**Kick-off: welding robot training cell**

Technical schools want to teach robot welding on a real machine, but a factory cell is too large and dear for a classroom. We will build them a training cell: a six-axis arc welding arm with guard, control cabinet, operator console and signal light. The arm is to be our own, so that schools get spares from us. Plan for 60 cells a year at a works cost under 45,000 euros.

**Place.** The cell stands in a bay of 2.0 x 3.2 m with its doors shut, indoors, among spatter and grinding dust. One side stays open for the class and for the school's own table, 700 to 900 mm high; the school closes that side with its own light curtain. The whole cell stays under 700 kg and no single lift over 200 kg.

**Work.**
- 6 kg on the tool flange, centred up to 100 mm ahead of it.
- At least 1,250 mm from the waist axis to the flange.
- Returns to a taught point within 0.1 mm.
- Welds mild steel at 200 A, 60 % duty.

**Fits.** Tool face to ISO 9409-1-40-4-M6. Supply 400 V three-phase, 4 kVA. Welding source and teach pendant are the school's.

**Safety.** ISO 10218-1 applies; teaching runs at no more than 250 mm/s. The barrier is at least 1.8 m high. Anyone shut inside gets out with a push of 100 N or less. Staff outside can free a pinned person while the drives are off.

**Us.** We are a machine builder with a sheet-metal, welding and machining shop, and we buy castings from a jobbing foundry. There is no money for moulds or dies, and our press brake can't fold a deep, narrow box.

---

## What the bay and the load ask

The worst static case is the arm stretched level. I estimate 20 kg for the lower arm with its drive, 12 for the elbow with the wire feeder, 6 for the forearm and 3 for the wrist; these are still to be weighed. With the 6 kg load 1,335 mm from the shoulder:

(20 x 0.35 + 12 x 0.63 + 6 x 0.93 + 3 x 1.15 + 6 x 1.335) x 9.81 = about 310 N m.

Links of 630 and 475 mm, a shoulder 185 mm ahead of the waist and 130 mm from wrist to flange give a reach of 1,420 mm.

## A fence inside the arm's reach

| Question | Chosen | Rejected, and why |
|---|---|---|
| Where the guard stands | Inside the reach, with safety-rated limits on travel | Outside it: 2 x 1,420 = 2,840 mm wide, in a 2,000 mm bay |
| What carries the arm | Hollow steel pedestal, 740 mm | Floor mounting: shoulder at 370 mm, below the table. Concrete filling: about 140 kg more, so 760 kg in all |
| Gearing | Cycloidal and strain wave units | Planetary boxes: 3 arcmin of play is 1.1 mm at 1,235 mm |
| Motors | Frameless, on hollow shafts | Packaged motors: solid shafts push the torch and wrist cables outside, into the spatter |
| Covers | Sintered nylon | Moulding: even a 6,000 euro mould adds 100 euros to each of a year's 60 covers |

The arm bolts to the pedestal with four M16 screws and two dowels, so they are lifted separately, at about 145 and 100 kg.

## Six joints

| Joint | Static load, N m | Rated, N m | Motor and ratio | Speed, °/s |
|---|---|---|---|---|
| Waist | none from gravity | 360 | 4.3 N m, 105:1 | 175 |
| Shoulder | 310 | 360 | the same | 175 |
| Elbow | 75 | 167 | 2.4 N m, 105:1 | 185 |
| Roll | 15 | 40 | 0.74 N m, 80:1 | 330 |
| Bend | 15 | 22 | 0.42 N m, 80:1 | 360 |
| Flange | 3, at 50 mm offset | 14 | 0.42 N m, 50:1 | 600 |

The shoulder motor gives 4.3 x 105 = 450 N m before losses, and its brake holds 10 x 105 = 1,050 N m. The roll unit's bearing takes 258 N m of tilt, against an estimated 200 in a brake stop. The waist bearing sees 0.4 to 0.5 kN m at rest; its rating is to be confirmed with the supplier.

Five motors sit in line with their joints. The bend motor can't: the torch cable and the flange motor's cable, 14 and 6.5 mm thick, pass along that axis side by side, and the cable sleeve that fits through a motor of this size is only 16 mm inside. It sits 222 mm back in the forearm and drives by toothed belt, 40:64, into a 50:1 unit.

At full speed the swinging arm carries about 300 J. A soft steel pin in the base is meant to stop an overrun, and is then renewed: 440 N m through 40° (0.70 rad) would absorb 307 J. S355 yields at about 350 N/mm², or 340 N m for this 18 mm pin, and hardens as it bends. The 440 N m count on a mean of about 450 N/mm², so a pin must be bent on test before release.

## Links, pedestal and guard

Base and turret are iron, since their weight doesn't load the shoulder. The links beyond it are aluminium, cast hollow. A lower arm milled from solid would start as an 80 kg block.

The tool flange is a disc of 82 mm, which covers the drive. Tools that centre on the standard's 50 mm rim wouldn't fit the disc alone, so a 50 mm step stands 6 mm out of it, and the disc ends flush with the wrist. The heads of the screws into the drive reach the edge of this step, and sit in four notches in it. They are turned down from 7 to 6.6 mm before fitting: a knurled head can measure 7.2 mm, and would then stand out of the step and keep such a tool off.

The pedestal's column is 300 mm across with a 6 mm wall. Its cut corners make room for the foot screws. Its top plate is faced after welding, because welding pulls it out of flat.

Guard posts are 50 x 6 mm tube and panel frames 35 x 2.5 mm. The door opens outward. Only the cone of its latch pin enters the jamb, so a push lifts the pin.

The mesh has slots of 17 x 97 mm. Openings of 47 x 57 mm would let an arm through, and ISO 13857 asks for 850 mm behind those, but the waist axis itself is only 570 mm from the rear wall and 645 mm from the left one. Behind slots up to 20 mm wide it asks for 120 mm, so the safe motion limits are set to stop arm and torch that far behind the mesh.

| Pieces | Material | Process |
|---|---|---|
| Base, turret | Cast iron | Sand cast, milled |
| Lower arm, elbow, forearm, wrist | Aluminium A356 | Sand cast round a core, milled |
| Seven arm covers, belt guard | PA12 | Sintered from powder |
| Motor cans | Aluminium 6061-T6 | Turned, drilled |
| Rotor shafts, tool flange | Steel C45 | Turned, then milled or drilled |
| Washer rings under output screws | Wear steel 450 HB | Laser cut |
| Waist yield pin | Steel S355 | Turned, left soft |
| Pedestal, cabinet, console | Mild steel S235 | Laser cut, folded or sawn, welded |
| Posts and frames | Mild steel S235 | Sawn tube, drilled, welded |
| Welding screen | PC | Routed |

Castings need draft and 3 to 5 mm of stock on machined faces. The console body is an L with a flat side welded on, because the brake can't fold it as one U.

We buy reducers, motor parts, brakes, encoders, wire feeder, torch, connectors, amplifier, controller, release battery and stack light.

## Getting current, gas and wire to the torch

Cables rise through the column and the waist. A 32 mm conduit carries eight of them past the shoulder to the elbow cap, and all but the elbow motor's go on through the elbow's bore, so nothing crosses the forearm's sweep. Each motor cable is gripped on both sides of every joint that it passes; the torch cable turns in a swivel at each end. The waist twists 165° over 0.63 m, or 262° a metre, and the elbow and roll joints about 300; the cable is made for 360.

The feeder and its 1 kg spool sit behind the elbow, which keeps the torch cable short. Two 16 mm² cores feed it: 200 A at 60 % duty is 155 A effective, or 4.8 A/mm².

## Stopping, and freeing someone

Emergency stops and the safe motion module always open two contactors in series. These cut both the drives' 400 V and the brakes' 24 V. Reset is on the cabinet's left end, outside the cell. Six hold-to-run buttons beside it lift one brake each while the drives are off. They have a battery of their own, since the 24 V supply dies with the isolator off. All six brakes draw 2.5 A, so ten minutes take 0.42 Ah; at that rate a lead battery gives only about half its charge, so this one holds 1.2 Ah.

## Build and service

1. Weld and coat the steelwork; face the column's top between the two.
2. Build the drives on the bench, the bend joint's as gear and motor apart. Each slides into its link, all but the bend motor on a dowel, and is screwed down.
3. Fit the waist drive to the turret and bolt the base to it. Then add, in this order, the shoulder drive, the lower arm with its elbow drive, the elbow housing, the roll drive, the forearm, the bend drive, the wrist and the flange drive: a drive put in too early would bar the way to the screws behind it. Pull the cables and close the covers.
4. Anchor the pedestal, hoist the arm on, wire the connectors on their loose cover, and fit the torch.
5. Erect the guard, hang the door, and bolt the bench-wired plate into the cabinet.
6. Before the drives first run, set the amplifier's limit of 3.5 kVA and the safe motion limits behind the mesh.

The belt comes off with only its cover removed. The release battery is renewed every three years, through the cabinet's back.

## Check against the brief

| Target | Verdict |
|---|---|
| Bay 2.0 x 3.2 m | Met: about 1.72 x 2.84 m over cables, feet and isolator, doors shut |
| Under 700 kg; lifts under 200 kg | Lifts met by estimate: heaviest 145 kg. The cell is 619 kg as drawn, but about 669 with the guard raised and the gap under it closed as below: only 4 % under, so it must be weighed |
| 6 kg, 100 mm ahead of the flange | Static torque met by estimate, with the shoulder at 86 % of its rating; full-speed moves and the waist bearing to be tested |
| Reach 1,250 mm | Met: 1,420 mm, where the travel limits allow |
| Return within 0.1 mm | To be tested |
| 200 A at 60 % | To be tested; the torch cable's 25 mm² runs at 6.2 A/mm² |
| Table 700 to 900 mm high | Met: with the torch down on a 900 mm table the bend axis is at about 1,340 mm, 230 above the shoulder, and still reaches 1,080 mm out from it |
| Tool face | Met: screws, pin, centring bore and 50 mm rim of ISO 9409-1-40-4-M6 |
| Spatter and grinding dust | To be tested; the arm's round covers and the cabinet door have foam seals, and the cabinet's air is filtered |
| School's light curtain, welding source and pendant | To be tested with the school's units; each has its own socket on the cabinet's left end |
| Supply 400 V, 4 kVA | Met with the amplifier limited: it alone is rated at 4 kVA, and the 24 V supply adds about 0.5 (240 W at an assumed 90 % efficiency and power factor of 0.55). So the amplifier is set to draw at most 4 - 0.5 = 3.5 kVA, which may slow moves of several joints at once |
| ISO 10218-1, 250 mm/s | To be tested |
| Barrier 1.8 m | Met: 1,968 mm at the door, 2,000 elsewhere |
| Exit push 100 N | To be tested; about 50 N expected |
| Freeing a pinned person | Not fully shown: the buttons are outside the cell, and with the isolator off their battery can lift all six brakes for ten minutes. The push that then moves the arm must be measured. A lifted shoulder or elbow brake lets the arm drop, so it needs a prop and a warning at the buttons |
| Under 45,000 euros | Not costed; sand castings, sintered covers and plain tube serve it, but prices for drives, amplifier and castings must be asked first |

Trade-offs I accept:
- The closed wrist bends the torch cable at R45, so it takes 0.8 mm wire only, and its liner is a wear part.
- Only the waist has a hard stop. Forearm and wrist can meet the lower arm in up to the last 12° of elbow travel, and the console stands within reach; both rely on the safe motion limits. This one stays open until those limits are set and proven at full speed with 6 kg.
- The right wall's sheets can be unscrewed only from its inner side, though two have pulls.

Two points of the guard stay open. The 115 mm gap under it lets an arm through, which asks for 850 mm, but the turret itself turns closer than that. A strip must close the gap to 20 mm or less, which adds about 5 kg. The finer mesh stops a reach through it, but not one over its top. Behind a guard of 2,000 mm, ISO 13857 asks for up to 600 mm from parts that move above 1,400 mm, and the waist axis itself is only 570 mm from the rear wall. The guard must be raised to 2,400 mm, which adds about 45 kg, and the safe motion limits must keep whatever moves above 2,000 mm 300 mm behind it. No cell is released without both.

design.py (build123d, millimetres) builds the pieces and their assembly, and ends with product, the parts list, where each made piece names the folder of its shop programs. Its other words: bodies: what moves as one, the first standing still; joins: how the copies of a body hold; joints: a tree, each at 0 in the pose drawn; holds_by: the pair that keeps a setting, or hand, or load; stops: copies that meet at the end of a range; couples: gears, screws, belts and cables; cables: drawn only; order: each copy with the way it comes from, and how far; show: about six seconds of the product at work; stands: false if it is held, hung or bolted down; mounted: what a wall, door or bench holds; bends: pressed aside as the other moves; yearly: how many are made in a year; spec: the ratings, loads, sizes and flows of such a product; turn: leaves its place by turning; drives: what moves each axis; tools: tool points with their payload; unit: two parts of one bought reducer or screw. Part 1 of 6:

FILE: design.py
"""Welding robot training cell: a six-axis arc welding arm on a pedestal, with guard, cabinet, console and stack light."""
import math
from bisect import bisect
from collections import defaultdict
from contextlib import contextmanager
from functools import cache, partial
from itertools import accumulate, pairwise
from types import SimpleNamespace as Sizes

from build123d import *


# ---- Axes and links. Link frames: x along the link, z toward the cap side.
PEDESTAL_H = 740
SHOULDER = (185, 370)  # J2: ahead of J1, above the mounting face
LOWER_L, FORE_L = 630, 475  # J2 to J3, J3 to J5
WAIST_A, LOWER_A, FORE_A, TORCH_A = -12, 113, 13, -85
PITCH = {3: 0.5, 4: 0.7, 5: 0.8, 6: 1, 8: 1.25, 10: 1.5, 12: 1.75, 16: 2}  # ISO 261 coarse
CLEAR = {3: 3.4, 4: 4.5, 5: 5.5, 6: 6.6, 8: 9, 10: 11, 12: 13.5, 16: 18}  # ISO 273
STOCK, END_STOCK, LEAD_IN = 3, 5, 0.5  # on cast faces that are machined, and on those that have draft; chamfer of seats
DRAFT, FACE_DRAFT = 1.5, 1.2
SLIP, TIGHT, BOND = 0.03, 0.014, 0.05  # play of a pilot or of a seat with retaining compound, interference of a k5 bearing seat, gap for epoxy
RIVET_HOLE, RIVET_HEAD, RIVET_L, RIVET_THREAD = {4: 6, 5: 7, 6: 9}, {4: 0.5, 5: 0.6, 6: 0.6}, {4: 10, 5: 11.9, 6: 13.9}, {4: 4.5, 5: 5.5, 6: 6.5}  # blind rivet nuts in thin walls

# ---- Drives. z = 0 is the seat of the reducer's flange, the output looks to +z, the motor lies behind.
LARGE = Sizes(  # J1, J2: hollow cycloidal reducer, frameless motor 115 x 25
    flange=190, flange_t=20, pcd=175, n=8, m=8, pin=6, pilot=160, back=28, out=130, out_z=40, out_pcd=100, out_n=6, out_m=12, out_pin=10, washer=(118, 78, 3),
    stator=115, stack=25, coil=6.5, air=87, rotor=72, can=136, can_pcd=125, can_m=5, can_screw=85,
    shaft=60, nose=10, bearing=78, bearing_w=10, bore=46, sleeve=44, sleeve_t=1.5, brake=22, cord=2.5, lead=6)
MEDIUM = Sizes(  # J3: hollow cycloidal reducer, frameless motor 85 x 23
    flange=145, flange_t=14, pcd=134, n=8, m=6, pin=6, pilot=122, back=28, out=100, out_z=30, out_pcd=76, out_n=6, out_m=8, out_pin=8, washer=(91, 58, 3),
    stator=85, stack=23, coil=5.5, air=63, rotor=51, can=104, can_pcd=94, can_m=4, can_screw=70,
    shaft=40, nose=4, bearing=52, bearing_w=7, bore=33.5, sleeve=32, sleeve_t=1, brake=16, cord=2, lead=5)
ROLL = Sizes(  # J4: hollow strain wave reducer 25, whose bearing takes the forearm's 150 N m at full acceleration and 200 N m in a brake stop; frameless motor 70 x 10
    flange=110, flange_t=8, pcd=102, n=8, m=4, pin=4, pilot=92, back=18, out=72, out_z=22, out_pcd=52, out_n=8, out_m=4, out_pin=4, washer=(60, 40, 2),
    stator=70, stack=10, coil=5, air=52, rotor=42, can=86, can_pcd=78, can_m=4, can_screw=55,
    shaft=35, nose=8, bearing=47, bearing_w=7, bore=29.5, sleeve=28, sleeve_t=1, brake=14, cord=1.5, lead=4)
BEND_GEAR = Sizes(  # J5: large-bore strain wave reducer 20, driven by the belt
    flange=90, flange_t=7, pcd=82, n=6, m=3, pin=4, pilot=74, back=13, out=62, out_z=17, out_pcd=50, out_n=4, out_m=4, out_pin=4, washer=(58, 40, 2),
    stator=62, can_pcd=67, can_m=3, shaft=35, nose=8, bore=29.5, sleeve=28, sleeve_t=1, cord=1)
SMALL = Sizes(  # J6: flat hollow strain wave reducer 17; J5 and J6: frameless motor 50 x 14
    flange=80, flange_t=7, pcd=72, n=6, m=3, pin=4, pilot=64, back=13, out=54, out_z=17, out_pcd=43, out_n=4, out_m=4, out_pin=4,
    stator=50, stack=14, coil=4, air=36, rotor=28, can=63, can_pcd=56.5, can_m=3, can_screw=55,
    shaft=25, nose=8, bearing=37, bearing_w=7, bore=19.5, sleeve=18, sleeve_t=1, brake=14, cord=1, lead=3.5)
READER, READER_PITCH, ENCODER_W, RING_TIGHT = (10, 26, 7), 15, 6, 0.001  # encoder readhead and ring; the ring's interference, as a share of its bore
SOCKET, SOCKET_PITCH, SOCKET_EAR, CONTACT_PITCH, CONTACT_L, HOOD_H = (12, 18, 10), 25, 4, 5, 8, 12  # motor socket and its plug: three phases, earth and brake
SCREWED, JACK_POST, PLUG_EAR, PLUG_GLAND = (ROLL, SMALL), SOCKET[2] - SOCKET_EAR, 2, (12, 8)  # the plugs of J4 to J6 are screwed down, and grip their cable's jacket
GUIDE_T, GUIDE_PLAY, SLEEVE_BOND = 4, 0.8, 0.15  # guide of a cable sleeve's free end; gap for the sleeve's epoxy
for drive in (LARGE, MEDIUM, ROLL, SMALL):  # faces along the axis, from the reducer's back
    drive.stack_top = -drive.back - 2 - drive.coil
    drive.stack_foot = drive.stack_top - drive.stack
    drive.wall = drive.stack_foot - drive.coil - 2
    drive.can_end = drive.wall - drive.bearing_w - 2
    drive.brake_end = drive.can_end - drive.brake
    drive.end = drive.brake_end - ENCODER_W - 1
    drive.lead_r = (drive.stator + drive.air) / 4 - 0.5  # where the phase leads leave the windings
    drive.ring = drive.shaft + 10  # encoder ring
    drive.reader = drive.ring / 2 + 0.3 + READER[0] / 2  # where the readhead stands
    drive.socket = max(drive.lead_r, drive.ring / 2 + 0.5 + SOCKET[0] / 2)  # where the earth screw stands, and the socket over the phase leads
OUT_STEP, OUT_PILOT = 4, 3  # the output stands proud of its case, and is let into the next link
FLAT, FLAT_L, AIR_GAP = 1, 12, 0.6  # driving flats of the rotor shafts
# A pilot centres each reducer's case and its output, and a relieved dowel clocks each: its lands bear round the joint only, so its distance from the pilot may stray by 0.1.
PINS = {4: Sizes(head=5, land=0.7, shank=3, seat=5), 6: Sizes(head=7, land=1, shank=4, seat=6),  # by the hole in the reducer: length of the head, width of its lands, and the shank in the link
        8: Sizes(head=7, land=1.3, shank=6, seat=9), 10: Sizes(head=9, land=1.6, shank=6, seat=9)}
PIN_TIGHT = 0.011  # interference of a ground n6 shank in its reamed hole
ZERO_SLOT = (6, 2.5)  # a slot in each link of a joint; the two line up at its zero

# ---- Harness
LARGE_CABLE, WRIST_CABLE, TORCH_CABLE = 10, 6.5, 14  # hybrid cables of J1 and J2, and of J4 to J6; torch cable
BUNDLE = {"first core": (8, 0, 0), "second core": (8, 8.6, 25), "elbow": (8, 8.6, 84), "gas": (6, 8.6, 135), "feeder": (5, 8, 184),  # the eight cables of the conduit: diameter, and place among the others
          "turn": (WRIST_CABLE, 8.6, 238), "bend": (WRIST_CABLE, 8.6, 285), "roll": (WRIST_CABLE, 8.6, 332)}
INSERT = (27, 12)  # slit rubber insert that grips these eight: in the column, and at each end of the conduit
CLIP_WALL, CLIP_LEGS = 2, 1.6  # rubber-lined P-clips
MOTOR_CLIP, MOTOR_CLIP_AT, MOTOR_CLIP_H = (LARGE_CABLE, 3), 24, 10  # J1 and J2: cable and screw, distance before the plug, sleeve under it
ELBOW_CLIP, ELBOW_CLIP_A, ELBOW_CLIP_H = (14, 5), 240, 30  # round the cables of J4 to J6; its screw stands between two of the J3 output's
WRIST_CLIP, COLUMN_CLIP = (WRIST_CABLE, 3), (INSERT[0], 6)  # on the J5 motor, for the cable of J6; round the insert in the column
SLACK = (340, 70, 250)  # the loop under the column's clamp: its depth and width, and how far under the clamp the bundle opens
COIL_R, COIL_X, COIL_PITCH = 36, 171, 21  # the cables of J5 and J6 are coiled round the torch cable in the forearm's root

# ---- Base
FOOT, FOOT_R, FOOT_T, FOOT_HOLES = 320, 35, 22, 260
BASE_D, BASE_H = 290, 33
FOOT_SPOT = (28, 10)  # counterbores of the four M16
TROUGH = (176, 256, 14)  # cast relief round the hub
CLAMP_HOLES, CLAMP_POCKET = (216, 8, 5.5), (15, 6)  # the mill holds the base and the pedestal's top plate by these
# Waist stop at 168 degrees. At full speed and reach, arm and rotor carry 300 J; the base's pin takes them by bending 40 degrees (440 N m, 20 kN), and is then renewed.
STOP_R, STOP_PIN, YIELD_PIN, YIELD_FOOT, BUFFER = 110, (20, 50), (18, 63), 30, (26, 40)
CABLE_WAY, DOWEL, DOWEL_PITCH, DOWEL_OUT, DOWEL_LAND, DOWEL_SHANK = 46, (10, 24), 200, 9, 3, 6  # one dowel is round, the other stepped and relieved to two lands

# ---- Turret. Rows: height, back, front, cap side, motor side, fullness
SKIRT_H = BASE_H + 2
TURRET_ROWS = [(SKIRT_H - END_STOCK - 1, -145, 145, -145, 145, 2), (100, -145, 145, -145, 145, 2), (150, -145, 145, -145, 145, 2), (178, -142, 150, -141, 139, 2.1), (208, -118, 180, -122, 112, 2.5),
               (242, -84, 210, -106, 84, 3.2), (282, -44, 238, -102, 64, 3.8), (330, 24, 268, -100, 54, 4), (385, 96, 270, -98, 48, 4)]
TURRET_WALL = 12
WAIST_SEAT, DECK_T, SKIRT_BORE = BASE_H - OUT_PILOT + LARGE.out_z, 24, 250
DRUM_R, RING_R, RING_Z, DRUM_FACE, DRUM_BACK = 114, 109, 20, 51, -58
SHOULDER_SEAT, SHOULDER_WALL = 44, 20
DRUM_ROOM, DRUM_MOUTH, DOME_D, DOME_H, DOME_PCD = 200, 164, 200, 34, 182
DRUM_PAD = (7, 36)  # under the step of its ring the drum's wall thickens inward, so that it is fed from the reducer's seat: by how much, and over what length
VENT_AT, VENT_M, VENT_SPOT = (144.5, 162, -15), 6, 12  # breather in the front wall
PORT_AT, PORT_M, PORT_SPOT = (125, 203, 96), 6, 9  # plugged port on the cap side, for the leak test
SADDLE_GAP, SADDLE_HORN = 4, -70  # play under the lower arm's hub; where the saddle ends, degrees
OUTLET_H, OUTLET_X, OUTLET_D = 196, -150, 52  # boss of the conduit
GLAND_D, GLAND_L = 32, 15
HATCH_H, HATCH_Z = 165, -147  # a hand reaches the J1 plug and the harness here
LID_D, LID_H, LID_PCD, LID_MOUTH, LID_WALL = 132, 14, 116, 96, 5  # this hatch and the elbow's lid

# ---- Lower arm. Rows: along, front, back, joint side, cap side
LOWER_ROWS = [(0, -104, 112, 62, 98), (55, -90, 140, 59, 101), (105, -58, 155, 57, 105), (155, 0, 168, 56, 109), (210, 54, 187, 56, 115), (265, 93, 213, 57, 122), (330, 114, 240, 61, 130),
              (385, 114, 253, 66, 136), (430, 90, 254, 71, 141), (472, 24, 244, 76, 145), (515, -54, 222, 78, 147), (555, -88, 192, 79, 148), (595, -96, 152, 80, 147), (635, -92, 98, 82, 144)]
LOWER_MID, LOWER_FULL, LOWER_WALL = 92, (3.6, 4.5), 8
LOWER_CORE_FRONT = -46  # at the hub the core stands back from the front, which keeps its full wall there
FIELD_ROWS, FIELD_RIM, FIELD_DEEP = slice(3, 11), (26, 20), 6  # the sunken field of the cap side: its rows, the rims left at front and back, its depth
SLING_AT, SLING_M = (93, 12), 8  # thread for a lifting eye on the hub, closed by a set screw: radius, degrees
HUB2_R, HUB2_Z, HUB2_POCKET = 118, (53, 104), (198, 76)
HUB3_R, HUB3_Z, HUB3_ROOM, HUB3_MOUTH = 106, (76, 150), (190, 96, 139), 124
ELBOW_SEAT = 78
CAP_LET_IN, CAP_WALL = 2, 3
FOAM, GROOVE, GROOVE_IN = (2.5, 3), (3.4, 2), 5.5  # cover seals, squeezed by a third, inside the screw circle
CAP2_D, CAP2_H, CAP2_PCD = 150, 61, 136
CAP3_D, CAP3_H, CAP3_PCD = 158, 60, 140
INLET_A, INLET_Z, INLET_BOSS = 75, 38, (40, 11)  # the conduit ends in the side of the elbow cap
DUCT, DUCT_L = (16, 12), 128  # joins the hub's core to the arm's
CLAMPS = [(180, 74, 112, 38), (307, 150, 128, 32), (470, 186, 146, -2)]  # along, across, seat, heading of the conduit
CELL_AT, CELL_HOLES = (0, -3), (2.64, 46.5, 12)  # AA holder on the battery board
CLAMP_BOSS, CLAMP_REACH, CLAMP_RISE, CONDUIT_D = 28, 29, 21, 32

# ---- Elbow housing. Rows: along, below, above, sides, fullness
ELBOW_R, ELBOW_Z, ELBOW_ROOM, ELBOW_KNEE, ELBOW_END_R = 95, (-69, 74), (170, -55, 36), -24, 70
NOSE_ROWS = [(5, -86, 90, -52, 66, 2.6), (55, -82, 90, -59, 70, 2.5), (100, -71, 78, -63, 67, 2.2), (141, -64, 64, -63, 63, 2)]
NOSE_END, ROLL_SEAT, ROLL_WALL, NOSE_DUCT, NOSE_ROOM = 135, 119, 14, 91, 110  # the last four
ELBOW_POCKET = 152
FEEDER_X, FEEDER_PAD, FEEDER_WAY, FEEDER_HOLES = -98, 90, 50, (28, 70)  # seat of the wire feeder, behind the elbow on the J4 axis
FEEDER, FEEDER_FLANGE = (164, 120, 58), 6
FEEDER_LEADS, FEEDER_LEAD_R, FEEDER_GLAND = {"gas": 0, "second core": 42, "first core": 86, "feeder": 126}, 17, (3, 8)  # its glands: angle of each, their circle, what they add to the lead and their length

# ---- Forearm: x along it, z up. Rows: along, cover side, far side, half height, fullness
FORE_ROWS = [(132, -58, 58, 58, 2), (165, -68, 58, 58, 2.3), (205, -95, 56, 56, 3.6), (245, -108, 52, 54, 5), (310, -108, 42, 53, 5), (350, -108, 12, 54, 5), (390, -108, -35, 56, 5), (425, -108, -56, 57, 5), (532, -108, -56, 57, 5)]
FORE_ROOT, FORE_ROOT_WALL, FORE_WALL, FORE_END_R = 138, 11, 6, 57
ROOT_WAY, ROOT_SEAT = 40, 62  # the seat of the washer ring is cut from behind, through the cable way
SPLIT, DECK, BEND_SEAT, BEND_BOSS = -84, -64, -57, (104, -44)  # cover's joint, floor of the belt pocket, J5 flange, collar
BELT_TEETH, MOTOR_TEETH, WRIST_TEETH, BELT_PITCH, BELT_W = 200, 40, 64, 3, 6  # HTD 600-3M-06
BELT_RUN = (BELT_TEETH - (MOTOR_TEETH + WRIST_TEETH) / 2) * BELT_PITCH / 2
MOTOR_X = FORE_L - round(BELT_RUN - ((WRIST_TEETH - MOTOR_TEETH) * BELT_PITCH / math.pi) ** 2 / (8 * BELT_RUN), 1)
BELT_POCKET, BELT_POCKET_X = 70, (229, 450)
PULLEY_W, PULLEY_Y, PULLEY_SEAT = 9, -73, 50
MOTOR_PLATE, MOTOR_PLATE_R, MOTOR_EARS, BELT_TAKE_UP = (104, 64, 8), 24, (88, 26), 5
SPIGOT_D, SPIGOT_BORE, SPIGOT_H, SPIGOT_EDGE = SMALL.stator + BOND - SLIP, 46, 1.5, 0.3  # centres the motor plate in the J5 motor's can
SLOT_SCREW, SLOT_WASHER = (4, 16), (9, 0.8)  # the plate's screws; their captive washers bridge its slots
WINDOW_D, WINDOW_X, MOTOR_WAY = 52, 352, 74  # let the cables, inside the belt's loop, and the J5 motor into the belt pocket; at full take-up the motor stays 3 clear of the cored hole
SWEEP_R, SWEEP_X, SWEEP_Y, BEND_R = 100, (315, 374), (5.5, -97), 45  # torch cable: radius and corners of its S through the window, and its radius into and out of J5
GUARD_X, GUARD_Z, GUARD_GAP_W, GUARD_T, TRUMPET_D = (340, 437), (2.5, 4.5, 16), 24, 2, 66  # chute between belt and cables: its ends; underside, floor and rim over the cover's joint; room between its cheeks
GUARD_FOOT, GUARD_SCREWS = (20, 52, 4), [Pos(396, way * 20) for way in (-1, 1)]
COVER_SCREWS = [Pos(FORE_L + 45, 0), Pos(400, 43), Pos(400, -43), Pos(262, 42), Pos(262, -42)]
COVER_DASH = (379, 26, 5, 0.8)  # sunk in the cover: middle, length, width, depth
ACCESS_X, PLUG_D = 374, 62  # plugged mouth through which the output screws of J4 are driven

# ---- Wrist: x along J6 from J5
WRIST_LINE = [(-56, 26), (-20, 35), (20, 40), (48, 43), (58, 47), (64, 47), (66, 45), (68, 47), (124, 54)]
WRIST_ROOM = [(-48, 18), (-20, 27), (12, 33), (30, 34), (86, 34)]
WRIST_PAD, WRIST_FACE, WRIST_WALL, WRIST_MOUTH = 72, 43, 10, 62
SADDLE, SADDLE_T, SADDLE_SCREWS, SADDLE_SPOT = (88, 68), (0.4, 2), [(-38, -28.5), (38, -40.5)], 9  # the wrist's cap, on the far side
TURN_SEAT = 101
TOOL_D, TOOL_T, TOOL_PCD, TOOL_PILOT, TOOL_PIN = 82, 12, 40, 25, 6  # ISO 9409-1-40-4-M6
TOOL_RIM = (50, 6)  # centring rim and its length; the disc behind it ends flush with the wrist
TOOL_CLOCK = 22.5
MOUNT_D, MOUNT_L, MOUNT_END_D, MOUNT_SPOT, MOUNT_T, MOUNT_SEAT, MOUNT_BORE = 72, 76, 62, 64, 16, 9, 18
SENSOR_PCD, SENSOR_PIN, SENSOR_SEAT, SENSOR_GAP, SENSOR_BALL, SENSOR_Z, SENSOR_TILT = 61, 4, 32, 3, 20, 58, 6  # inside the shock sensor
COLLAR_D, COLLAR_L, NUT_D, NUT_L, NUT_THREAD, NECK_KEY = 50, 42, 36, 38, 27, (3, 5)
NECK_D, NECK_LEAD, NECK_R, NECK_A, NECK_TAIL = 20, 14, 95, 34, 22
NOZZLE_D, NOZZLE_L, NOZZLE_END, STICK_OUT, WELD_WIRE = 19, 72, 11, 12, 0.8

# ---- Pedestal
FLOOR_PLATE, PLINTH, PLINTH_WALL, PLINTH_R, PLINTH_TOP, PLATE_T = 480, 400, 10, 20, 137, 15
COLUMN, COLUMN_CUT, COLUMN_T, COLUMN_FOOT_T, COLUMN_BOLTS, TOP_T = 300, 60, 6, 10, 266, 18
COLUMN_BEND, TOP_W, TOP_STOCK, TOP_WAY = 8, FOOT + 4, 2, 120  # the top plate is faced after welding
COLUMN_H = PEDESTAL_H - TOP_T - PLINTH_TOP - COLUMN_FOOT_T
HAND_HOLE, HAND_HOLE_Z, COLUMN_COVER, COLUMN_COVER_SCREWS = (120, 260), 190, (166, 300, 3), (146, 270)  # in the column's back; its cover carries the arm's connectors
TRUNKS = {"Motor": (Pos(-18, -55), 103, 82, 32), "Encoder": (Pos(40, -55), 83, 65, 25)}  # EN 175301-801, sizes 16 B and 10 B: place, screw pitch, cut-out, gland
TRUNK_W, TRUNK_PITCH, TRUNK_CUT, TRUNK_H, TRUNK_BACK = 43, 32, 35, (4, 29, 91), 16  # across them; flange, base and hood; how far the insert stands in
FEEDER_SOCKET, WELD_PLUG, GAS_COUPLING = (Pos(36, 70), 20), (Pos(-32, 70), 24), (Pos(4, 105), 12)  # place and shank
HARNESS_BAR, HARNESS_BAR_AT, BAR_CLIPS = (COLUMN - 2 * COLUMN_T, 40, 6), (-14, 420), (-7, 21, 46)  # across the column: its face and height, and where the bundle and the cables of J1 and J2 are clamped to it

# ---- Guard
GUARD_H, GUARD_GAP = 2000, 115
POST, POST_T, POST_R, PLUG_T, PLUG_L = 50, 6, 9, 4, 14
POST_FOOT, POST_FOOT_T, POST_FOOT_R, ANCHORS = 110, 10, 18, 80
HINGE_FOOT = (-6, 22)  # this foot stands off centre, clear of the cabinet
FRAME, FRAME_T, FRAME_R, FRAME_BOLT, KEY_HOLE = 35, 2.5, 4, 250, 12
PANEL_H = GUARD_H - GUARD_GAP
WIRE, MESH, MESH_LAP = 3, (20, 100), 10  # slots under 20 wide ask for 120 behind them (ISO 13857)
DOOR_W, DOOR_GAP, NARROW_W, REAR_W, WINDOW_W, WALL_W = 705, 5, 340, 1460, 650, 915
LEFT_X, HINGE_POST_Y, RIGHT_POST_Y = -645, -975, -325
JAMB_Y = HINGE_POST_Y + POST + DOOR_W + 2 * DOOR_GAP
LINE_POST_Y = JAMB_Y + POST + NARROW_W
REAR_Y = LINE_POST_Y + POST + NARROW_W
RIGHT_X = LEFT_X + 1.5 * POST + REAR_W + FRAME / 2
END_POST_Y = RIGHT_POST_Y + POST + WINDOW_W + RIVET_HEAD[6] + WALL_W
MID_RAIL, LOW_RAIL, WINDOW_RAIL, SILL, WALL_RAIL = 1125, 562, 1045, 850, 975
SCREEN_T, FLOOR_T, GEAR_T, TONGUE_T = 3, 2, 3, 4
SHEET_T, TRAY_D, TRAY_PLAY, TRAY_SCREWS = 1.5, 24, RIVET_HEAD[5], 120
PULL, PULL_PITCH, PULL_IN, PULL_Z = (16, 120, 12), 96, 22, (530, 1085)
HANDLE_Z, HANDLE_PITCH, HANDLE_OUT, HANDLE_D = 1120, 176, 48, 12
HINGE_Z, HINGE_D, HINGE_L, HINGE_T, HINGE_TAIL = (300, 1855), 14, 76, 4, 22
HINGE_OUT = (10, 26)  # the knuckles stand outside the cell, off the post's corner, so that the door opens away from the robot
DOOR_TOP, DOOR_CAP_T, DOOR_CAP_R = 1968, 6, 0.5  # the door swings under the header
DOOR_STOP_T, GRIP, GRIP_AT = 10, (16, 130), (-52, 46)  # two hooks behind the jamb stop the door and carry its outside grip
LATCH_IN, LATCH_LIFT = 3.5, 4  # only the cone of the pin enters the jamb, so a push or a pull of 50 N opens the door
LATCH_Z, LATCH_HOLE, SWITCH_Z, SWITCH, SWITCH_PITCH, MAGNET = 1335, 9, 840, (26, 110, 28), 80, (22, 40, 8)
SWITCH_SHIFT, MAGNET_SHIFT = (POST - SWITCH[0]) / 2, (FRAME - MAGNET[0]) / 2  # both lie flush with the door's gap, 5 apart
HEADER, HEADER_T, HEADER_Z, HEADER_LAP, HEADER_MITRE = 30, 3, 1985, 20, 55  # ties the jamb to the posts on both sides, and carries the cables over the door
JAMB_BOLT_Z, JAMB_KEY_HOLE = [(GUARD_GAP + GUARD_H) / 2 + way * z for way in (-1, 1) for z in (170, 560, 860)], 15  # six M8 in each stile of the jamb's panel: 1000 N on the jamb put 4.5 kN on each
ISOLATOR, ISOLATOR_Z, ISOLATOR_PITCH = (80, 228, 140), 1158, 250
LIGHT_D, LIGHT_STEM, LIGHT_BASE, LIGHT_TIER, LIGHT_CAP, LIGHT_M = 62, 42, 84, 60, 16, 18
TAB = (22, 40, 3)  # door stops of cabinet and console

# ---- Cabinet and console
CABINET_AT, CABINET, CABINET_SILL, CABINET_TUBE, CABINET_FOOT = (-284, -1181), (628, 334, 960), 100, 30, (56, 18)
CABINET_LID, CABINET_LOCK_Z = 22, 540
FOOT_PAD_T, FOOT_CONE_H, FOOT_ANCHOR = 6, 13, (21, 6)  # each foot is bolted down under the cabinet: radius and size of its anchor
DOOR_D, DOOR_PLAY, PIVOT_IN, PIVOT_D, PIVOT_L, WASHER_T, LOCK_IN, LOCK_M = 20, 4, 10, 7, 5, 3, 36, 19
GEAR_PLATE, GEAR_AT = (230, 790, 25), (0, 6, 526)  # the mounting plate is wired on the bench, and goes in through the door
GEAR_BRACKET, GEAR_STUDS, GEAR_HOLE = (56, 6), (190, 770), 10  # it hangs on four M6 studs in two welded bars
RAIL_UNITS = [("Power supply", -70), ("Contactor", -16), ("Contactor", 30), ("Safety relay", 76)]
RAIL_Y, AMPLIFIER_Y, CONTROLLER_AT, BRAKE_BOARD_AT = 305, 10, (-60, -270), (55, -270)  # on the plate
STUD_L, LUG_T, LUG_L = 12, 0.8, 17  # earth points
AMPLIFIER, CONTROLLER = (200, 300, 190), (80, 170, 130)
BRAKE_BOARD, BATTERY_BOARD, BOARD_T, SPACER_L = (100, 80), (64, 50), 1.6, 18
BOARD_POSTS, BOARD_CORNER, BATTERY_PLUG = (90, 70), 3, (0, 18)
BRAKE_PLUGS = {"supply": (30, -30), "signals": (-22, -30), "brakes": (0, 30)}
FAN_AT, OUTLET_AT, FAN_D, FAN_PITCH = (-100, -250), (-100, 250), 114, 105  # in the cabinet's back; the fan blows filtered air in
FILTER, FILTER_MAT, FILTER_SEAT = (150, 16), (134, 8), 10
DOOR_SEAL, BACK_SEAL = (8, 8, 2), (5, 0.9)  # foam strips: width, thickness, and how far the door sinks in
GLAND_SIZES = {12: (15, 21, 18, "3.5 to 7"), 16: (19, 23, 22, "4.5 to 10"), 20: (25, 27, 26, "7 to 13"), 25: (30, 30, 32, "9 to 17"), 32: (36, 35, 41, "11 to 21")}  # EN 62444: spanner, height, spanner of the nut, cables
GLAND_FOR = {4: 12, 5: 12, 7: 16, 10: 20, 12: 20, 14: 25, 18: 32}  # by the cable's diameter
GLANDS = {"earth": (4, Pos(32, 125)), "door": (5, Pos(62, 116)), "motor": (18, Pos(125, 96)), "stop": (7, Pos(78, 80)), "panel": (7, Pos(50, 64)),  # one for each cable, in its floor
          "encoder": (14, Pos(120, 48)), "feeder": (10, Pos(72, 30)), "mains": (12, Pos(125, 6)), "light": (5, Pos(85, -14))}
FIELD_SOCKETS = {"Pendant": (Pos(-80, -200), 32), "Welder": (Pos(-10, -200), 25), "Curtain": (Pos(50, -200), 16)}  # place and shank on its left end; no two are of one size
RESET_AT = Pos(80, 340)  # on that end too: outside the cell, with a view into it
RELEASE, RELEASE_Z, RELEASE_PITCH, RELEASE_WAY = (60, 200, 40), 220, 224, 20  # brake release unit, on the cabinet's left end
BACKUP, BACKUP_AT, BACKUP_PITCH, BACKUP_PLUGS = (130, 120, 65), (-175, -50), 150, ((-47, 50), (25, -50))  # its battery, on the cabinet's floor
CONSOLE_AT, CONSOLE, CONSOLE_SILL, CONSOLE_CAP, CONSOLE_T = (730, -240), (236, 220, 765), 163, 22, 2
CONSOLE_LEG, CONSOLE_LEG_AT, CONSOLE_LOCK_Z = 80, (-58, -48), 444
LEG_PLATE, LEG_ANCHORS, LEG_MOUTH = (200, 216, 10), 40, 66  # the plate spreads a push on the console; the anchors lie inside the leg
HEAD_AT, HEAD, HEAD_LEAN, HEAD_R = (-14, -95), (168, 135, 260), 11, 5
PANEL, PANEL_VIEW, BEZEL_T, PANEL_SCREWS = (164, 256, 2), (132, 220), 6, (116, 238)
DISPLAY, DISPLAY_Y, STOP_AT, START_AT, KEY_AT, BUTTON_M = (96, 72), 56, (6, -12), (-38, -22), (38, -62), 22

# ======== Features that many pieces share
UP = (Align.CENTER, Align.CENTER, Align.MIN)
DOWN = (Align.CENTER, Align.CENTER, Align.MAX)
TAN = math.tan(math.radians(DRAFT))


def facing(origin, z_dir, x_dir=None):
    """A place on a face whose outward normal is z_dir."""
    return Plane(origin, x_dir or ((0, 1, 0) if abs(z_dir[0]) > 0.9 else (1, 0, 0)), z_dir).location


def polar(r, angle):
    return r * math.cos(math.radians(angle)), r * math.sin(math.radians(angle))


def ring_of(pcd, n, start=None):
    """The places of a bolt circle; unless told otherwise it straddles the x axis."""
    return [Pos(*polar(pcd / 2, (180 / n if start is None else start) + k * 360 / n)) for k in range(n)]


def corners(w, h):
    return [Pos(x * w / 2, y * h / 2) for x in (-1, 1) for y in (-1, 1)]


def drill(d, depth):
    """A hole down from each current location."""
    Cylinder(d / 2, depth, align=DOWN, mode=Mode.SUBTRACT)


def tap(m, depth, blind=True):
    """A tapped hole; a blind one is drilled three pitches deeper."""
    drill(m, depth)
    if blind:
        drill(m - PITCH[m], depth + 3 * PITCH[m])


def skim(d, height):
    """Machines everything inside d away, from each current location up."""
    Cylinder(d / 2, height, align=UP, mode=Mode.SUBTRACT)


def lead_in(d):
    """The chamfer at the mouth of a seat."""
    Cone(d / 2, d / 2 + LEAD_IN, LEAD_IN, align=DOWN, mode=Mode.SUBTRACT)


def dowel_at(pcd):
    return Pos(-pcd / 2, 0)


def shank_hole(pin, sunk=0):
    """The blind seat of a relieved dowel, in a face that lies sunk under each current location."""
    drill(PINS[pin].shank, sunk + PINS[pin].seat + 2)


def zero_place(face, r, angle, length):
    """The inner end of a zero slot on a face, and how far it runs outward."""
    return face * Rot(0, 0, angle) * Pos(r, 0), length


def zero_slots(*slots):
    wide, deep = ZERO_SLOT
    for at, length in slots:
        with Locations(at * Pos(0, 0, -deep)):
            Box(length, wide, 8, align=(Align.MIN, Align.CENTER, Align.MIN), mode=Mode.SUBTRACT)
            with Locations((0, 0), (length, 0)):
                skim(wide, 8)


def half_section(points, plane=Plane.XZ):
    """The sketch of a turned piece, from points (radius, height); a third number rounds or, if negative, chamfers that corner."""
    with BuildSketch(plane) as sketch:
        with BuildLine():
            Polyline(*[p[:2] for p in points], close=True)
        make_face()
        for p in points:
            if len(p) > 2 and p[2]:
                corner = sketch.vertices().sort_by_distance((p[0], p[1], 0))[0]
                fillet(corner, p[2]) if p[2] > 0 else chamfer(corner, -p[2])
    return sketch.sketch


def turned(points):
    with BuildPart() as part:
        revolve(half_section(points), Axis.Z)
    return part.part


def ring(outer, inner, z0, z1, outer_edge=0, inner_edge=0):
    """A plain ring, with chamfers if they are given."""
    return turned([(inner / 2, z0, -inner_edge), (outer / 2, z0, -outer_edge), (outer / 2, z1, -outer_edge), (inner / 2, z1, -inner_edge)])


def barrel(r, z0, z1, mid, r0, r1):
    """A cast drum, widest at the parting mid, with edge radii r0 and r1."""
    return turned([(0, z0), (r - (mid - z0) * TAN, z0, r0), (r, mid), (r - (z1 - mid) * TAN, z1, r1), (0, z1)])


def drafted_face(at, width, height, stock):
    """Trims a casting to a face with machining stock, which leans back from the parting both ways; at: on the finished face, its y along the pull."""
    lean = stock - height / 2 * math.tan(math.radians(FACE_DRAFT))
    with BuildSketch(Plane.YZ, mode=Mode.PRIVATE) as outline:
        Polygon((0, stock), (height / 2, lean), (height / 2, 30), (-height / 2, 30), (-height / 2, lean), align=None)
    return at * Pos(-width / 2, 0, 0) * Solid.extrude(outline.sketch.face(), (width, 0, 0))


def d_bore(d, z0, z1):
    """The room for a shaft with one flat."""
    with BuildPart() as bore:
        with BuildSketch(Plane.XY.offset(z0)):
            Circle(d / 2)
            with Locations((d / 2 - FLAT + SLIP, 0)):
                Rectangle(d, d, align=(Align.MIN, Align.CENTER), mode=Mode.SUBTRACT)
        extrude(amount=z1 - z0)
    return bore.part


# ======== Sculpted skins
def section(x, y0, y1, z0, z1, n, mid, slope, side):
    """The outline across X at x: y0 to y1 wide at height mid, z0 to z1 high. n: 2 an ellipse, 3 full, 6 nearly square; (above, below) if they differ. Both halves lean in from mid by slope, the draft."""
    y, half, edges = (y0 + y1) / 2, (y1 - y0) / 2, []
    for high, power in zip((z1 - mid, z0 - mid), n if isinstance(n, tuple) else (n, n)):
        if abs(high) < 1e-6:
            edges.append(Edge.make_line((x, y1, mid), (x, y0, mid)))
            continue
        lean = min(slope * abs(high), 0.6 * half)
        turns = [k * math.pi / 400 for k in range(401)]
        rise = [abs(math.sin(t)) ** (2 / power) if 0 < k < 400 else 0 for k, t in enumerate(turns)]
        fine = [Vector(x, y + (half - lean * r) * math.copysign(abs(math.cos(t)) ** (2 / power), math.cos(t)), mid + high * r) for t, r in zip(turns, rise)]
        run = [0, *accumulate((b - a).length for a, b in zip(fine, fine[1:]))]
        spots = [(bisect(run, s := run[-1] * k / 12) - 1, s) for k in range(1, 12)]
        points = [fine[0], *(fine[i] + (fine[i + 1] - fine[i]) * ((s - run[i]) / (run[i + 1] - run[i])) for i, s in spots), fine[-1]]
        ways = [Vector(0, -lean, way * high).normalized() * (run[-1] / 12) for way in (1, -1)]
        edges.append(Edge.make_spline(points, ways, parameters=list(range(13)), scale=False))
    return Wire([edges[side < 0], Edge.make_line((x, y0, mid), (x, y1, mid))] if side else edges)


def rounded(s, depth, how):
    """Rows that close the end s over depth: a "dome", a barrel about "y" or "z" (which narrows at its tip, for draft), or "flat" with an edge of that radius."""
    x, y0, y1, z0, z1, n, mid = s
    y, out = (y0 + y1) / 2, []
    for f in (0.12, 0.2, 0.3, 0.4, 0.5, 0.6, 0.7, 0.8, 0.87, 0.93, 0.97, 0.99, 1):
        fy, fz = {"dome": (f, f), "y": (1, f), "z": (f, 1 - (1 - f) ** 4 * 1.3), "flat": (1, 1)}[how]
        edge = abs(depth) * (1 - f) * (how == "flat")
        out.append((x + depth * (1 - math.sqrt(1 - f * f)), y + (y0 - y) * fy + edge, y + (y1 - y) * fy - edge, mid + (z0 - mid) * fz + edge, mid + (z1 - mid) * fz - edge, n, mid))
    return out


def even(rows):
    """Rows at even steps, on curves that pass through the given ones and never overshoot them: a loft through uneven sections bulges."""
    flat = [(*r[:5], *(r[5] if isinstance(r[5], tuple) else (r[5], r[5])), r[6]) for r in rows]
    steps = [math.hypot(b[0] - a[0], max(abs(v - u) for u, v in zip(a[1:5], b[1:5]))) for a, b in zip(flat, flat[1:])]
    rates = [[(v - u) / h for u, v in zip(a, b)] for a, b, h in zip(flat, flat[1:], steps)]
    slopes = [rates[0], *([2 * p * q / (p + q) if p * q > 0 else 0 for p, q in zip(a, b)] for a, b in zip(rates, rates[1:])), rates[-1]]
    out, count = [], min(max(round(sum(steps) / 15), 20), 40)
    for i in range(count):
        s, k = i * sum(steps) / (count - 1), 0
        while k < len(steps) - 1 and s > steps[k]:
            s, k = s - steps[k], k + 1
        t, h = s / steps[k], steps[k]
        r = [(1 + 2 * t) * (1 - t) ** 2 * a + t * (1 - t) ** 2 * h * p + t * t * (3 - 2 * t) * b + t * t * (t - 1) * h * q for a, b, p, q in zip(flat[k], flat[k + 1], slopes[k], slopes[k + 1])]
        out.append((*r[:5], (r[5], r[6]), r[7]))
    return out


def laid(rows, wall, start, end, past):
    rows = [(*r[:5], r[5] if len(r) > 5 else 2.5, r[6] if len(r) > 6 else (r[3] + r[4]) / 2) for r in rows]
    if wall:
        slope = lambda k, i: (rows[min(k + 1, len(rows) - 1)][i] - rows[max(k - 1, 0)][i]) / (rows[min(k + 1, len(rows) - 1)][0] - rows[max(k - 1, 0)][0])
        rows = [(r[0], *(r[i] + wall * math.hypot(1, slope(k, i)) * (1 if i % 2 else -1) for i in range(1, 5)), *r[5:]) for k, r in enumerate(rows)]
    for way, how in ((1, start), (-1, end)):
        first, rest = (rows[0], rows[1:]) if way > 0 else (rows[-1], rows[-2::-1])
        first = (first[0] + way * (wall if how else -past * bool(wall)), *first[1:])
        rows = ((rounded(first, way * max(how[0] - wall, 1), how[1]) if how else [first]) + rest)[::way]
    return even(rows)


def body(rows, wall=0.0, start=None, end=None, side=0, past=1.0, draft=1.5, at=Plane.XY):
    """A smooth solid along X through rows (x, y0, y1, z0, z1, n, mid); n and mid may be left off; mid = z0 (a flat bottom) is for solid bodies with square or dome ends only.
    start, end: (depth, "dome", "y", "z" or "flat") closes that end inside the first or last x, round or with an edge radius, and the next row lies further in than depth; None cuts it square and leaves it open.
    With wall: the room inside, which runs past an open end. side: 1 or -1 gives only what lies above or below mid; a room then reaches 1 past it, so that a half shell is the one less the other. at: where X, Y and Z lie."""
    rows = [(*r[:6], r[6] - side * bool(wall)) for r in laid(rows, wall, start, end, past)]
    near = [(rows[max(k - 1, 0)], rows[min(k + 1, len(rows) - 1)]) for k in range(len(rows))]
    steep = [min(math.hypot(1, max(abs(b[1] - a[1]), abs(b[2] - a[2])) / (b[0] - a[0])), 4) for a, b in near]
    return Solid.make_loft([at * section(*r, math.tan(math.radians(draft)) * s, side) for r, s in zip(rows, steep)])


# ======== Links. Each has its outside and its core as cast, then the machined features.
BASE_ZERO = zero_place(Pos(0, 0, BASE_H), 137, 90, 12)


def make_base():
    with BuildPart() as base:
        add(base_outside())
        split(bisect_by=Plane.XY)
        with Locations((0, 0, BASE_H)):
            skim(BASE_D + 2, STOCK)
            drill(LARGE.out, OUT_PILOT)
            lead_in(LARGE.out)
            drill(CABLE_WAY, BASE_H)
            with Locations(dowel_at(LARGE.out_pcd)):
                shank_hole(LARGE.out_pin, OUT_PILOT)
        zero_slots(BASE_ZERO)
        with Locations(facing((0, 0, 0), (0, 0, -1))), Locations(*ring_of(LARGE.out_pcd, LARGE.out_n)):
            drill(CLEAR[LARGE.out_m], BASE_H)
            drill(20, 13)
        with Locations(facing((0, 0, 0), (0, 0, -1))), Locations((0, DOWEL_PITCH / 2), (0, -DOWEL_PITCH / 2)):
            drill(DOWEL[0], DOWEL_OUT + 2)
        with Locations((0, 0, FOOT_T)), Locations(*corners(FOOT_HOLES, FOOT_HOLES)):
            drill(CLEAR[16], FOOT_T)
            drill(*FOOT_SPOT)
        with Locations((0, 0, BASE_H - TROUGH[2])):
            with Locations((-STOP_R, 0, 2)):
                drill(YIELD_FOOT + BOND, BASE_H)
            with Locations(*ring_of(*CLAMP_HOLES[:2])):
                drill(CLAMP_HOLES[2], BASE_H)
        with Locations(*ring_of(*CLAMP_HOLES[:2])):
            add(clamp_pocket(), mode=Mode.SUBTRACT)
    return base.part


def clamp_pocket():
    r, deep = CLAMP_POCKET[0] / 2, CLAMP_POCKET[1]
    return turned([(0, 0), (r, 0), (r, deep), (0, deep + 0.6 * r)])


@cache
def base_outside():
    inner, outer, deep = TROUGH[0] / 2, TROUGH[1] / 2, TROUGH[2]
    with BuildPart() as casting:
        with BuildSketch(Plane.XY.offset(-STOCK)):
            RectangleRounded(FOOT, FOOT, FOOT_R)
        extrude(amount=FOOT_T + STOCK, taper=DRAFT)
        fillet(casting.edges().group_by(Axis.Z)[-1], 3)
        top = BASE_H + STOCK
        revolve(half_section([(0, 0), (BASE_D / 2 + 8, 0), (BASE_D / 2 + 8, FOOT_T), (BASE_D / 2, FOOT_T, 6), (BASE_D / 2 - 0.5, top), (0, top)]), Axis.Z)
        revolve(half_section([(inner - 1, top), (inner, BASE_H - deep, 4), (outer, BASE_H - deep, 4), (outer + 1, top)]), Axis.Z, mode=Mode.SUBTRACT)
    return casting.part


UPRIGHT = Plane((0, 0, 0), (0, 1, 0), (0, 0, -1))  # the turret's rows rise along its y
TURRET_FOOT = facing((0, WAIST_SEAT, 0), (0, -1, 0))
WAIST_DRIVE = TURRET_FOOT * Rot(0, 0, 90)  # its plug looks toward the hatch
AT_SHOULDER = Pos(*SHOULDER)
HATCH = facing((0, HATCH_H, HATCH_Z), (0, 0, -1))
VENT = facing(VENT_AT, (1, 0, 0))
PORT = Pos(*PORT_AT)
TURRET_ZEROS = [zero_place(TURRET_FOOT * Pos(0, 0, WAIST_SEAT - SKIRT_H), 137, -90, 12), zero_place(AT_SHOULDER * Pos(0, 0, DRUM_FACE), 103, 0, 10)]


def arm_sweep(grow, z):
    """The room that the lower arm sweeps over the turret's saddle, from z outward."""
    r = HUB2_R + SADDLE_GAP + grow
    with BuildPart() as room:
        with BuildSketch(Plane.XY.offset(z)):
            with BuildLine():
                arc = CenterArc(SHOULDER, r, -92, 92 + SADDLE_HORN)
                Polyline(arc @ 1, arc @ 1 + Vector(200, -22), (450, 600), (-260, 600), (-260, 205 - grow), (-40, SHOULDER[1] - r - 4), arc @ 0)
            make_face()
        extrude(amount=120, dir=(0, 0, 1), taper=-DRAFT)
    return room.part


@cache
def turret_outside():
    top = DRUM_FACE
    with BuildPart() as casting:
        add(body([(*row, 0) for row in TURRET_ROWS], draft=FACE_DRAFT, at=UPRIGHT))
        add(arm_sweep(0, top - 10), mode=Mode.SUBTRACT)
        with Locations(AT_SHOULDER):
            add(turned([(0, DRUM_BACK), (DRUM_R - 2, DRUM_BACK, 10), (DRUM_R, 0), (DRUM_R - 0.6, RING_Z, 2), (RING_R, RING_Z), (RING_R - 1, top, 2), (0, top)]))
        with Locations(facing((OUTLET_X - STOCK - 1, OUTLET_H, 0), (1, 0, 0))):
            Cone(OUTLET_D / 2, OUTLET_D / 2 + 3, 50, align=UP)
        with Locations(HATCH * Pos(0, 0, STOCK)):
            Cone(LID_D / 2 + 2.5, LID_D / 2, 75, align=DOWN)
        add(drafted_face(facing((OUTLET_X, OUTLET_H, 0), (-1, 0, 0)), 60, 60, STOCK), mode=Mode.SUBTRACT)
        add(drafted_face(facing((0, SKIRT_H, 0), (0, -1, 0)), 300, 300, END_STOCK), mode=Mode.SUBTRACT)
    return casting.part


@cache
def turret_core():
    wall_z = SHOULDER_SEAT - SHOULDER_WALL
    with BuildPart() as core:
        add(body([(WAIST_SEAT + DECK_T + 1, *TURRET_ROWS[1][1:], 0), *[(*row, 0) for row in TURRET_ROWS[2:-1]]], TURRET_WALL, draft=0.5, at=UPRIGHT))
        add(arm_sweep(TURRET_WALL, wall_z - 2), mode=Mode.SUBTRACT)
        with Locations(AT_SHOULDER):
            mouth, bore = DRUM_MOUTH / 2, LARGE.pilot / 2 - STOCK
            add(turned([(0, DRUM_BACK - 1), (mouth, DRUM_BACK - 1), (mouth, DRUM_BACK + 14), (DRUM_ROOM / 2, DRUM_BACK + 14, 8), (DRUM_ROOM / 2, wall_z - DRUM_PAD[1]),
                        (DRUM_ROOM / 2 - DRUM_PAD[0], wall_z, 3), (bore, wall_z), (bore, DRUM_FACE + 1), (0, DRUM_FACE + 1)]))
        with Locations(HATCH * Pos(0, 0, STOCK + 1)):
            Cylinder(LID_MOUTH / 2, 70, align=DOWN)
        with Locations(TURRET_FOOT):
            low = WAIST_SEAT - TURRET_ROWS[0][0] + 1
            add(turned([(0, -DECK_T - 5), (LARGE.pilot / 2 - STOCK, -DECK_T - 5), (LARGE.pilot / 2 - STOCK, STOCK), (SKIRT_BORE / 2, STOCK, 4), (SKIRT_BORE / 2, low), (0, low)]))
    return core.part


def reducer_seat(drive, wall, recess):
    """At each current location: pilot bore, flange face and tapped holes for a reducer."""
    skim(recess, 40)
    drill(drive.pilot, wall)
    lead_in(drive.pilot)
    with Locations(*ring_of(drive.pcd, drive.n)):
        tap(drive.m, wall, blind=False)
    case_dowel_hole(drive)


def case_dowel_hole(drive):
    with Locations(dowel_at(drive.pcd)):
        shank_hole(drive.pin)


def output_seat(drive, wall):
    """At each current location: the recess, screw holes and dowel hole that take a reducer's output."""
    drill(drive.out, OUT_PILOT)
    lead_in(drive.out)
    with Locations(*ring_of(drive.out_pcd, drive.out_n)):
        drill(CLEAR[drive.out_m], OUT_PILOT + wall)
    with Locations(dowel_at(drive.out_pcd)):
        drill(PINS[drive.out_pin].shank, OUT_PILOT + wall)


def make_turret():
    with BuildPart() as turret:
        add(turret_outside())
        add(turret_core(), mode=Mode.SUBTRACT)
        with Locations(TURRET_FOOT * Pos(0, 0, WAIST_SEAT - SKIRT_H)):
            skim(BASE_D + 4, 10)
        with Locations(WAIST_DRIVE):
            reducer_seat(LARGE, DECK_T + 1, SKIRT_BORE - 8)
        with Locations(TURRET_FOOT * Pos(STOP_R, 0)):
            drill(STOP_PIN[0] + BOND, DECK_T + 1)
        with Locations(AT_SHOULDER * Pos(0, 0, SHOULDER_SEAT)):
            reducer_seat(LARGE, SHOULDER_WALL + 1, LARGE.flange + 4)
        with Locations(AT_SHOULDER * facing((0, 0, DRUM_BACK + CAP_LET_IN), (0, 0, -1))):
            skim(DOME_D + 1, 22)
            with Locations(*ring_of(DOME_PCD, 4)):
                tap(4, 14, blind=False)
        with Locations(facing((OUTLET_X, OUTLET_H, 0), (-1, 0, 0))):
            skim(OUTLET_D + 4, 10)
            drill(GLAND_D, 58)
        with Locations(HATCH):
            skim(LID_D + 6, 10)
            with Locations(*ring_of(LID_PCD, 4)):
                tap(4, 10)
        with Locations(VENT):
            skim(VENT_SPOT, 6)
            tap(VENT_M, TURRET_WALL + 3, blind=False)
        with Locations(PORT):
            skim(PORT_SPOT, 14)
            tap(PORT_M, TURRET_WALL + 4, blind=False)
        zero_slots(*TURRET_ZEROS)
    return turret.part


AT_ELBOW = Pos(LOWER_L, 0)
LOWER_SKIN = [(*row, LOWER_FULL, LOWER_MID) for row in LOWER_ROWS]
CAP2_SCREWS, CAP3_SCREWS = dict(n=3, start=90), dict(n=3, start=0)

SLING = Pos(*polar(*SLING_AT), HUB2_Z[1])
LOWER_ZEROS = [zero_place(facing((0, 0, HUB2_Z[0]), (0, 0, -1)), 106, 90, 16), zero_place(AT_ELBOW * facing((0, 0, HUB3_Z[0]), (0, 0, -1)), 86, 0, 24)]
BATTERY_POSTS = corners(50, 36)


@cache
def lower_arm_outside():
    with BuildPart() as casting:
        add(body(LOWER_SKIN))
        field = [(x, front + FIELD_RIM[0], back - FIELD_RIM[1], top - FIELD_DEEP, top + 3 * FIELD_DEEP, 4) for x, front, back, _, top in LOWER_ROWS[FIELD_ROWS]]
        add(body(field, start=(30, "dome"), end=(30, "dome")), mode=Mode.SUBTRACT)
        add(barrel(HUB2_R, *HUB2_Z, LOWER_MID, 5, 10))
        with Locations(AT_ELBOW):
            add(barrel(HUB3_R, *HUB3_Z, LOWER_MID, 5, 18))
        for x, y, z, _ in CLAMPS:
            with Locations((x, y, z + 2)):
                Cone(CLAMP_BOSS / 2 + 1, CLAMP_BOSS / 2, 16, align=DOWN)
    return casting.part


@cache
def lower_arm_core():
    pocket, floor = HUB2_POCKET[0] / 2, HUB2_POCKET[1]
    room, low, high = HUB3_ROOM[0] / 2, *HUB3_ROOM[1:]
    bore = MEDIUM.pilot / 2 - STOCK
    rows = [(*row[:4], row[4] - (FIELD_DEEP - 1) * (row in LOWER_SKIN[FIELD_ROWS]), *row[5:]) for row in LOWER_SKIN]
    with BuildPart() as core:
        add(body([*((row[0], LOWER_CORE_FRONT, *row[2:]) for row in rows[1:3]), *rows[3:]], LOWER_WALL, start=(30, "dome"), end=(30, "dome")))
        Cylinder(pocket + LOWER_WALL, 2 * HUB2_Z[1], align=UP, mode=Mode.SUBTRACT)  # the walls that carry the reducers stay whole
        with Locations(AT_ELBOW * Pos(0, 0, low + 2)):
            Cylinder(room - 8, 40, align=DOWN, mode=Mode.SUBTRACT)
        add(turned([(0, HUB2_Z[0] - 1), (pocket + 1, HUB2_Z[0] - 1), (pocket, floor, 3), (CABLE_WAY / 2, floor), (CABLE_WAY / 2, HUB2_Z[1] + 1), (0, HUB2_Z[1] + 1)]))
        with BuildSketch(Plane.YZ):
            with Locations((0, LOWER_MID)):
                RectangleRounded(*DUCT, 4)
        extrude(amount=DUCT_L)
        with Locations(AT_ELBOW):
            add(turned([(0, HUB3_Z[0] - 1), (bore, HUB3_Z[0] - 1), (bore, low), (room, low, 6), (room, high, 12), (HUB3_MOUTH / 2, high), (HUB3_MOUTH / 2, HUB3_Z[1] + 1), (0, HUB3_Z[1] + 1)]))
    return core.part


def make_lower_arm():
    out_face = SHOULDER_SEAT + LARGE.out_z
    with BuildPart() as arm:
        add(lower_arm_outside())
        add(lower_arm_core(), mode=Mode.SUBTRACT)
        with Locations(facing((0, 0, out_face - OUT_PILOT), (0, 0, -1))):
            skim(LARGE.pilot + 4, 10)
            output_seat(LARGE, HUB2_Z[1] - out_face)
        with Locations((0, 0, HUB2_Z[1] - CAP_LET_IN)):
            skim(CAP2_D + 1, 10)
            with Locations(*ring_of(CAP2_PCD, **CAP2_SCREWS)):
                tap(4, 10)
            with Locations(*BATTERY_POSTS):
                tap(3, 8)
        with Locations(AT_ELBOW * facing((0, 0, ELBOW_SEAT), (0, 0, -1))):
            reducer_seat(MEDIUM, HUB3_ROOM[1] - ELBOW_SEAT + 1, MEDIUM.flange + 3)
        with Locations(AT_ELBOW * Pos(0, 0, HUB3_Z[1] - CAP_LET_IN)):
            skim(CAP3_D + 1, 10)
            with Locations(*ring_of(CAP3_PCD, **CAP3_SCREWS)):
                tap(4, 11, blind=False)
        with Locations(*[clamp[:3] for clamp in CLAMPS]):
            skim(CLAMP_BOSS + 4, 10)
            tap(5, 22, blind=False)
        with Locations(SLING * Pos(0, 0, 2)):
            tap(SLING_M, 18)
        zero_slots(*LOWER_ZEROS)
    return arm.part


ELBOW_OUT = ELBOW_SEAT - MEDIUM.out_z
NOSE = facing((ROLL_SEAT, 0, 0), (1, 0, 0))
ELBOW_LID = facing((0, 0, ELBOW_Z[0] + STOCK), (0, 0, -1))
FEEDER_SEAT = facing((FEEDER_X, 0, 0), (-1, 0, 0))
ELBOW_CLIP_SCREW = Pos(*polar(MEDIUM.out_pcd / 2, ELBOW_CLIP_A), ELBOW_OUT)
ELBOW_ZEROS = [zero_place(Pos(0, 0, ELBOW_Z[1]), 84, 90, 15), zero_place(facing((NOSE_END, 0, 0), (1, 0, 0)), 62, 0, 8)]


@cache
def elbow_outside():
    with BuildPart() as casting:
        add(body([(*row, 0) for row in NOSE_ROWS], draft=FACE_DRAFT))
        revolve(half_section([(0, ELBOW_Z[0]), (ELBOW_END_R, ELBOW_Z[0], 4), (ELBOW_R + ELBOW_KNEE * TAN, ELBOW_KNEE, 70), (ELBOW_R, 0), (ELBOW_R - ELBOW_Z[1] * TAN, ELBOW_Z[1], 5), (0, ELBOW_Z[1])]), Axis.Z)
        add(drafted_face(facing((NOSE_END, 0, 0), (1, 0, 0)), 150, 150, END_STOCK), mode=Mode.SUBTRACT)
        with Locations(FEEDER_SEAT * Pos(0, 0, STOCK + 1)):
            Cone(FEEDER_PAD / 2 + 2, FEEDER_PAD / 2, 40, align=DOWN)
        add(drafted_face(FEEDER_SEAT, FEEDER_PAD + 6, FEEDER_PAD + 6, STOCK), mode=Mode.SUBTRACT)
        pocket = ELBOW_POCKET / 2
        revolve(half_section([(0, ELBOW_OUT + OUT_PILOT + STOCK), (pocket, ELBOW_OUT + OUT_PILOT + STOCK, 1), (pocket + 1, ELBOW_Z[1] + 1), (0, ELBOW_Z[1] + 1)]), Axis.Z, mode=Mode.SUBTRACT)
    return casting.part


@cache
def elbow_core():
    room, low, high = ELBOW_ROOM[0] / 2, *ELBOW_ROOM[1:]
    bore, duct, mouth = ROLL.pilot / 2 - STOCK, NOSE_DUCT / 2, NOSE_END - ROLL_SEAT + END_STOCK + 1
    with BuildPart() as core:
        add(turned([(0, ELBOW_Z[0] - 1), (LID_MOUTH / 2, ELBOW_Z[0] - 1), (LID_MOUTH / 2, low), (ELBOW_END_R - 3, low, 6), (room, ELBOW_KNEE + 3, 40), (room, high - STOCK, 6), (0, high - STOCK)]))
        with Locations(NOSE):
            add(turned([(0, ROLL.end - 2), (duct - 14, ROLL.end - 2), (duct, ROLL.brake_end - 2), (duct + 0.5, -39), (NOSE_ROOM / 2, -29, 8), (NOSE_ROOM / 2, -ROLL_WALL, 2), (bore, -ROLL_WALL), (bore, mouth), (0, mouth)]))
    return core.part


def make_elbow_housing():
    with BuildPart() as housing:
        add(elbow_outside())
        add(elbow_core(), mode=Mode.SUBTRACT)
        with Locations((0, 0, ELBOW_OUT + OUT_PILOT)):
            skim(ELBOW_POCKET - 2, 10)
            output_seat(MEDIUM, ELBOW_OUT - ELBOW_ROOM[2])
            drill(MEDIUM.sleeve + 12, 20)
        with Locations(facing((0, 0, ELBOW_ROOM[2]), (0, 0, -1))):
            skim(MEDIUM.washer[0] + 1, 10)  # seat of the washer ring
        with Locations(ELBOW_CLIP_SCREW):
            tap(ELBOW_CLIP[1], ELBOW_OUT - ELBOW_ROOM[2], blind=False)
        with Locations(ELBOW_LID):
            skim(2 * ELBOW_END_R + 8, 10)
            with Locations(*ring_of(LID_PCD, 4)):
                tap(4, 12, blind=False)
        with Locations(facing((NOSE_END, 0, 0), (1, 0, 0))):
            skim(150, 10)
        with Locations(NOSE):
            reducer_seat(ROLL, ROLL_WALL + 1, ROLL.flange + 3)
        with Locations(FEEDER_SEAT):
            skim(FEEDER_PAD + 6, 10)
            drill(FEEDER_WAY, 28)
            with Locations(*corners(*FEEDER_HOLES)):
                tap(5, 11)
        zero_slots(*ELBOW_ZEROS)
    return housing.part


FORE_SKIN = [(x, near, far, -half, half, n, 0) for x, near, far, half, n in FORE_ROWS]
ROOT = facing((FORE_ROOT, 0, 0), (-1, 0, 0))
ROOT_BACK = facing((FORE_ROOT + OUT_PILOT + FORE_ROOT_WALL, 0, 0), (1, 0, 0))
BEND = facing((FORE_L, BEND_SEAT, 0), (0, 1, 0))
ACCESS = facing((ACCESS_X, 0, 0), (1, 0, 0))
BELT_SIDE = Plane((0, SPLIT, 0), (1, 0, 0), (0, -1, 0))
MOTOR_SCREWS = corners(*MOTOR_EARS)
FORE_ZEROS = [zero_place(ROOT, 52, -90, 10), zero_place(facing((FORE_L, BEND_BOSS[1], 0), (0, 1, 0)), 51, 0, 5)]


@cache
def forearm_skin():
    return body(FORE_SKIN, end=(FORE_END_R, "y"))


@cache
def forearm_outside():
    with BuildPart() as casting:
        add(forearm_skin())
        with Locations(facing((FORE_L, BEND_BOSS[1] + STOCK + 1, 0), (0, 1, 0))):
            Cylinder(BEND_BOSS[0] / 2, 26, align=DOWN)
        with Locations(ACCESS):
            Cylinder(PLUG_D / 2 + FORE_WALL, 60, align=DOWN)
        for at, width in ((Location(BELT_SIDE) * Pos(FORE_L / 2, 0), 2 * FORE_L), (facing((FORE_L, BEND_BOSS[1], 0), (0, 1, 0)), BEND_BOSS[0] + 2)):
            add(drafted_face(at, width, 120, STOCK), mode=Mode.SUBTRACT)
        add(drafted_face(ROOT, 140, 140, END_STOCK), mode=Mode.SUBTRACT)
    return casting.part
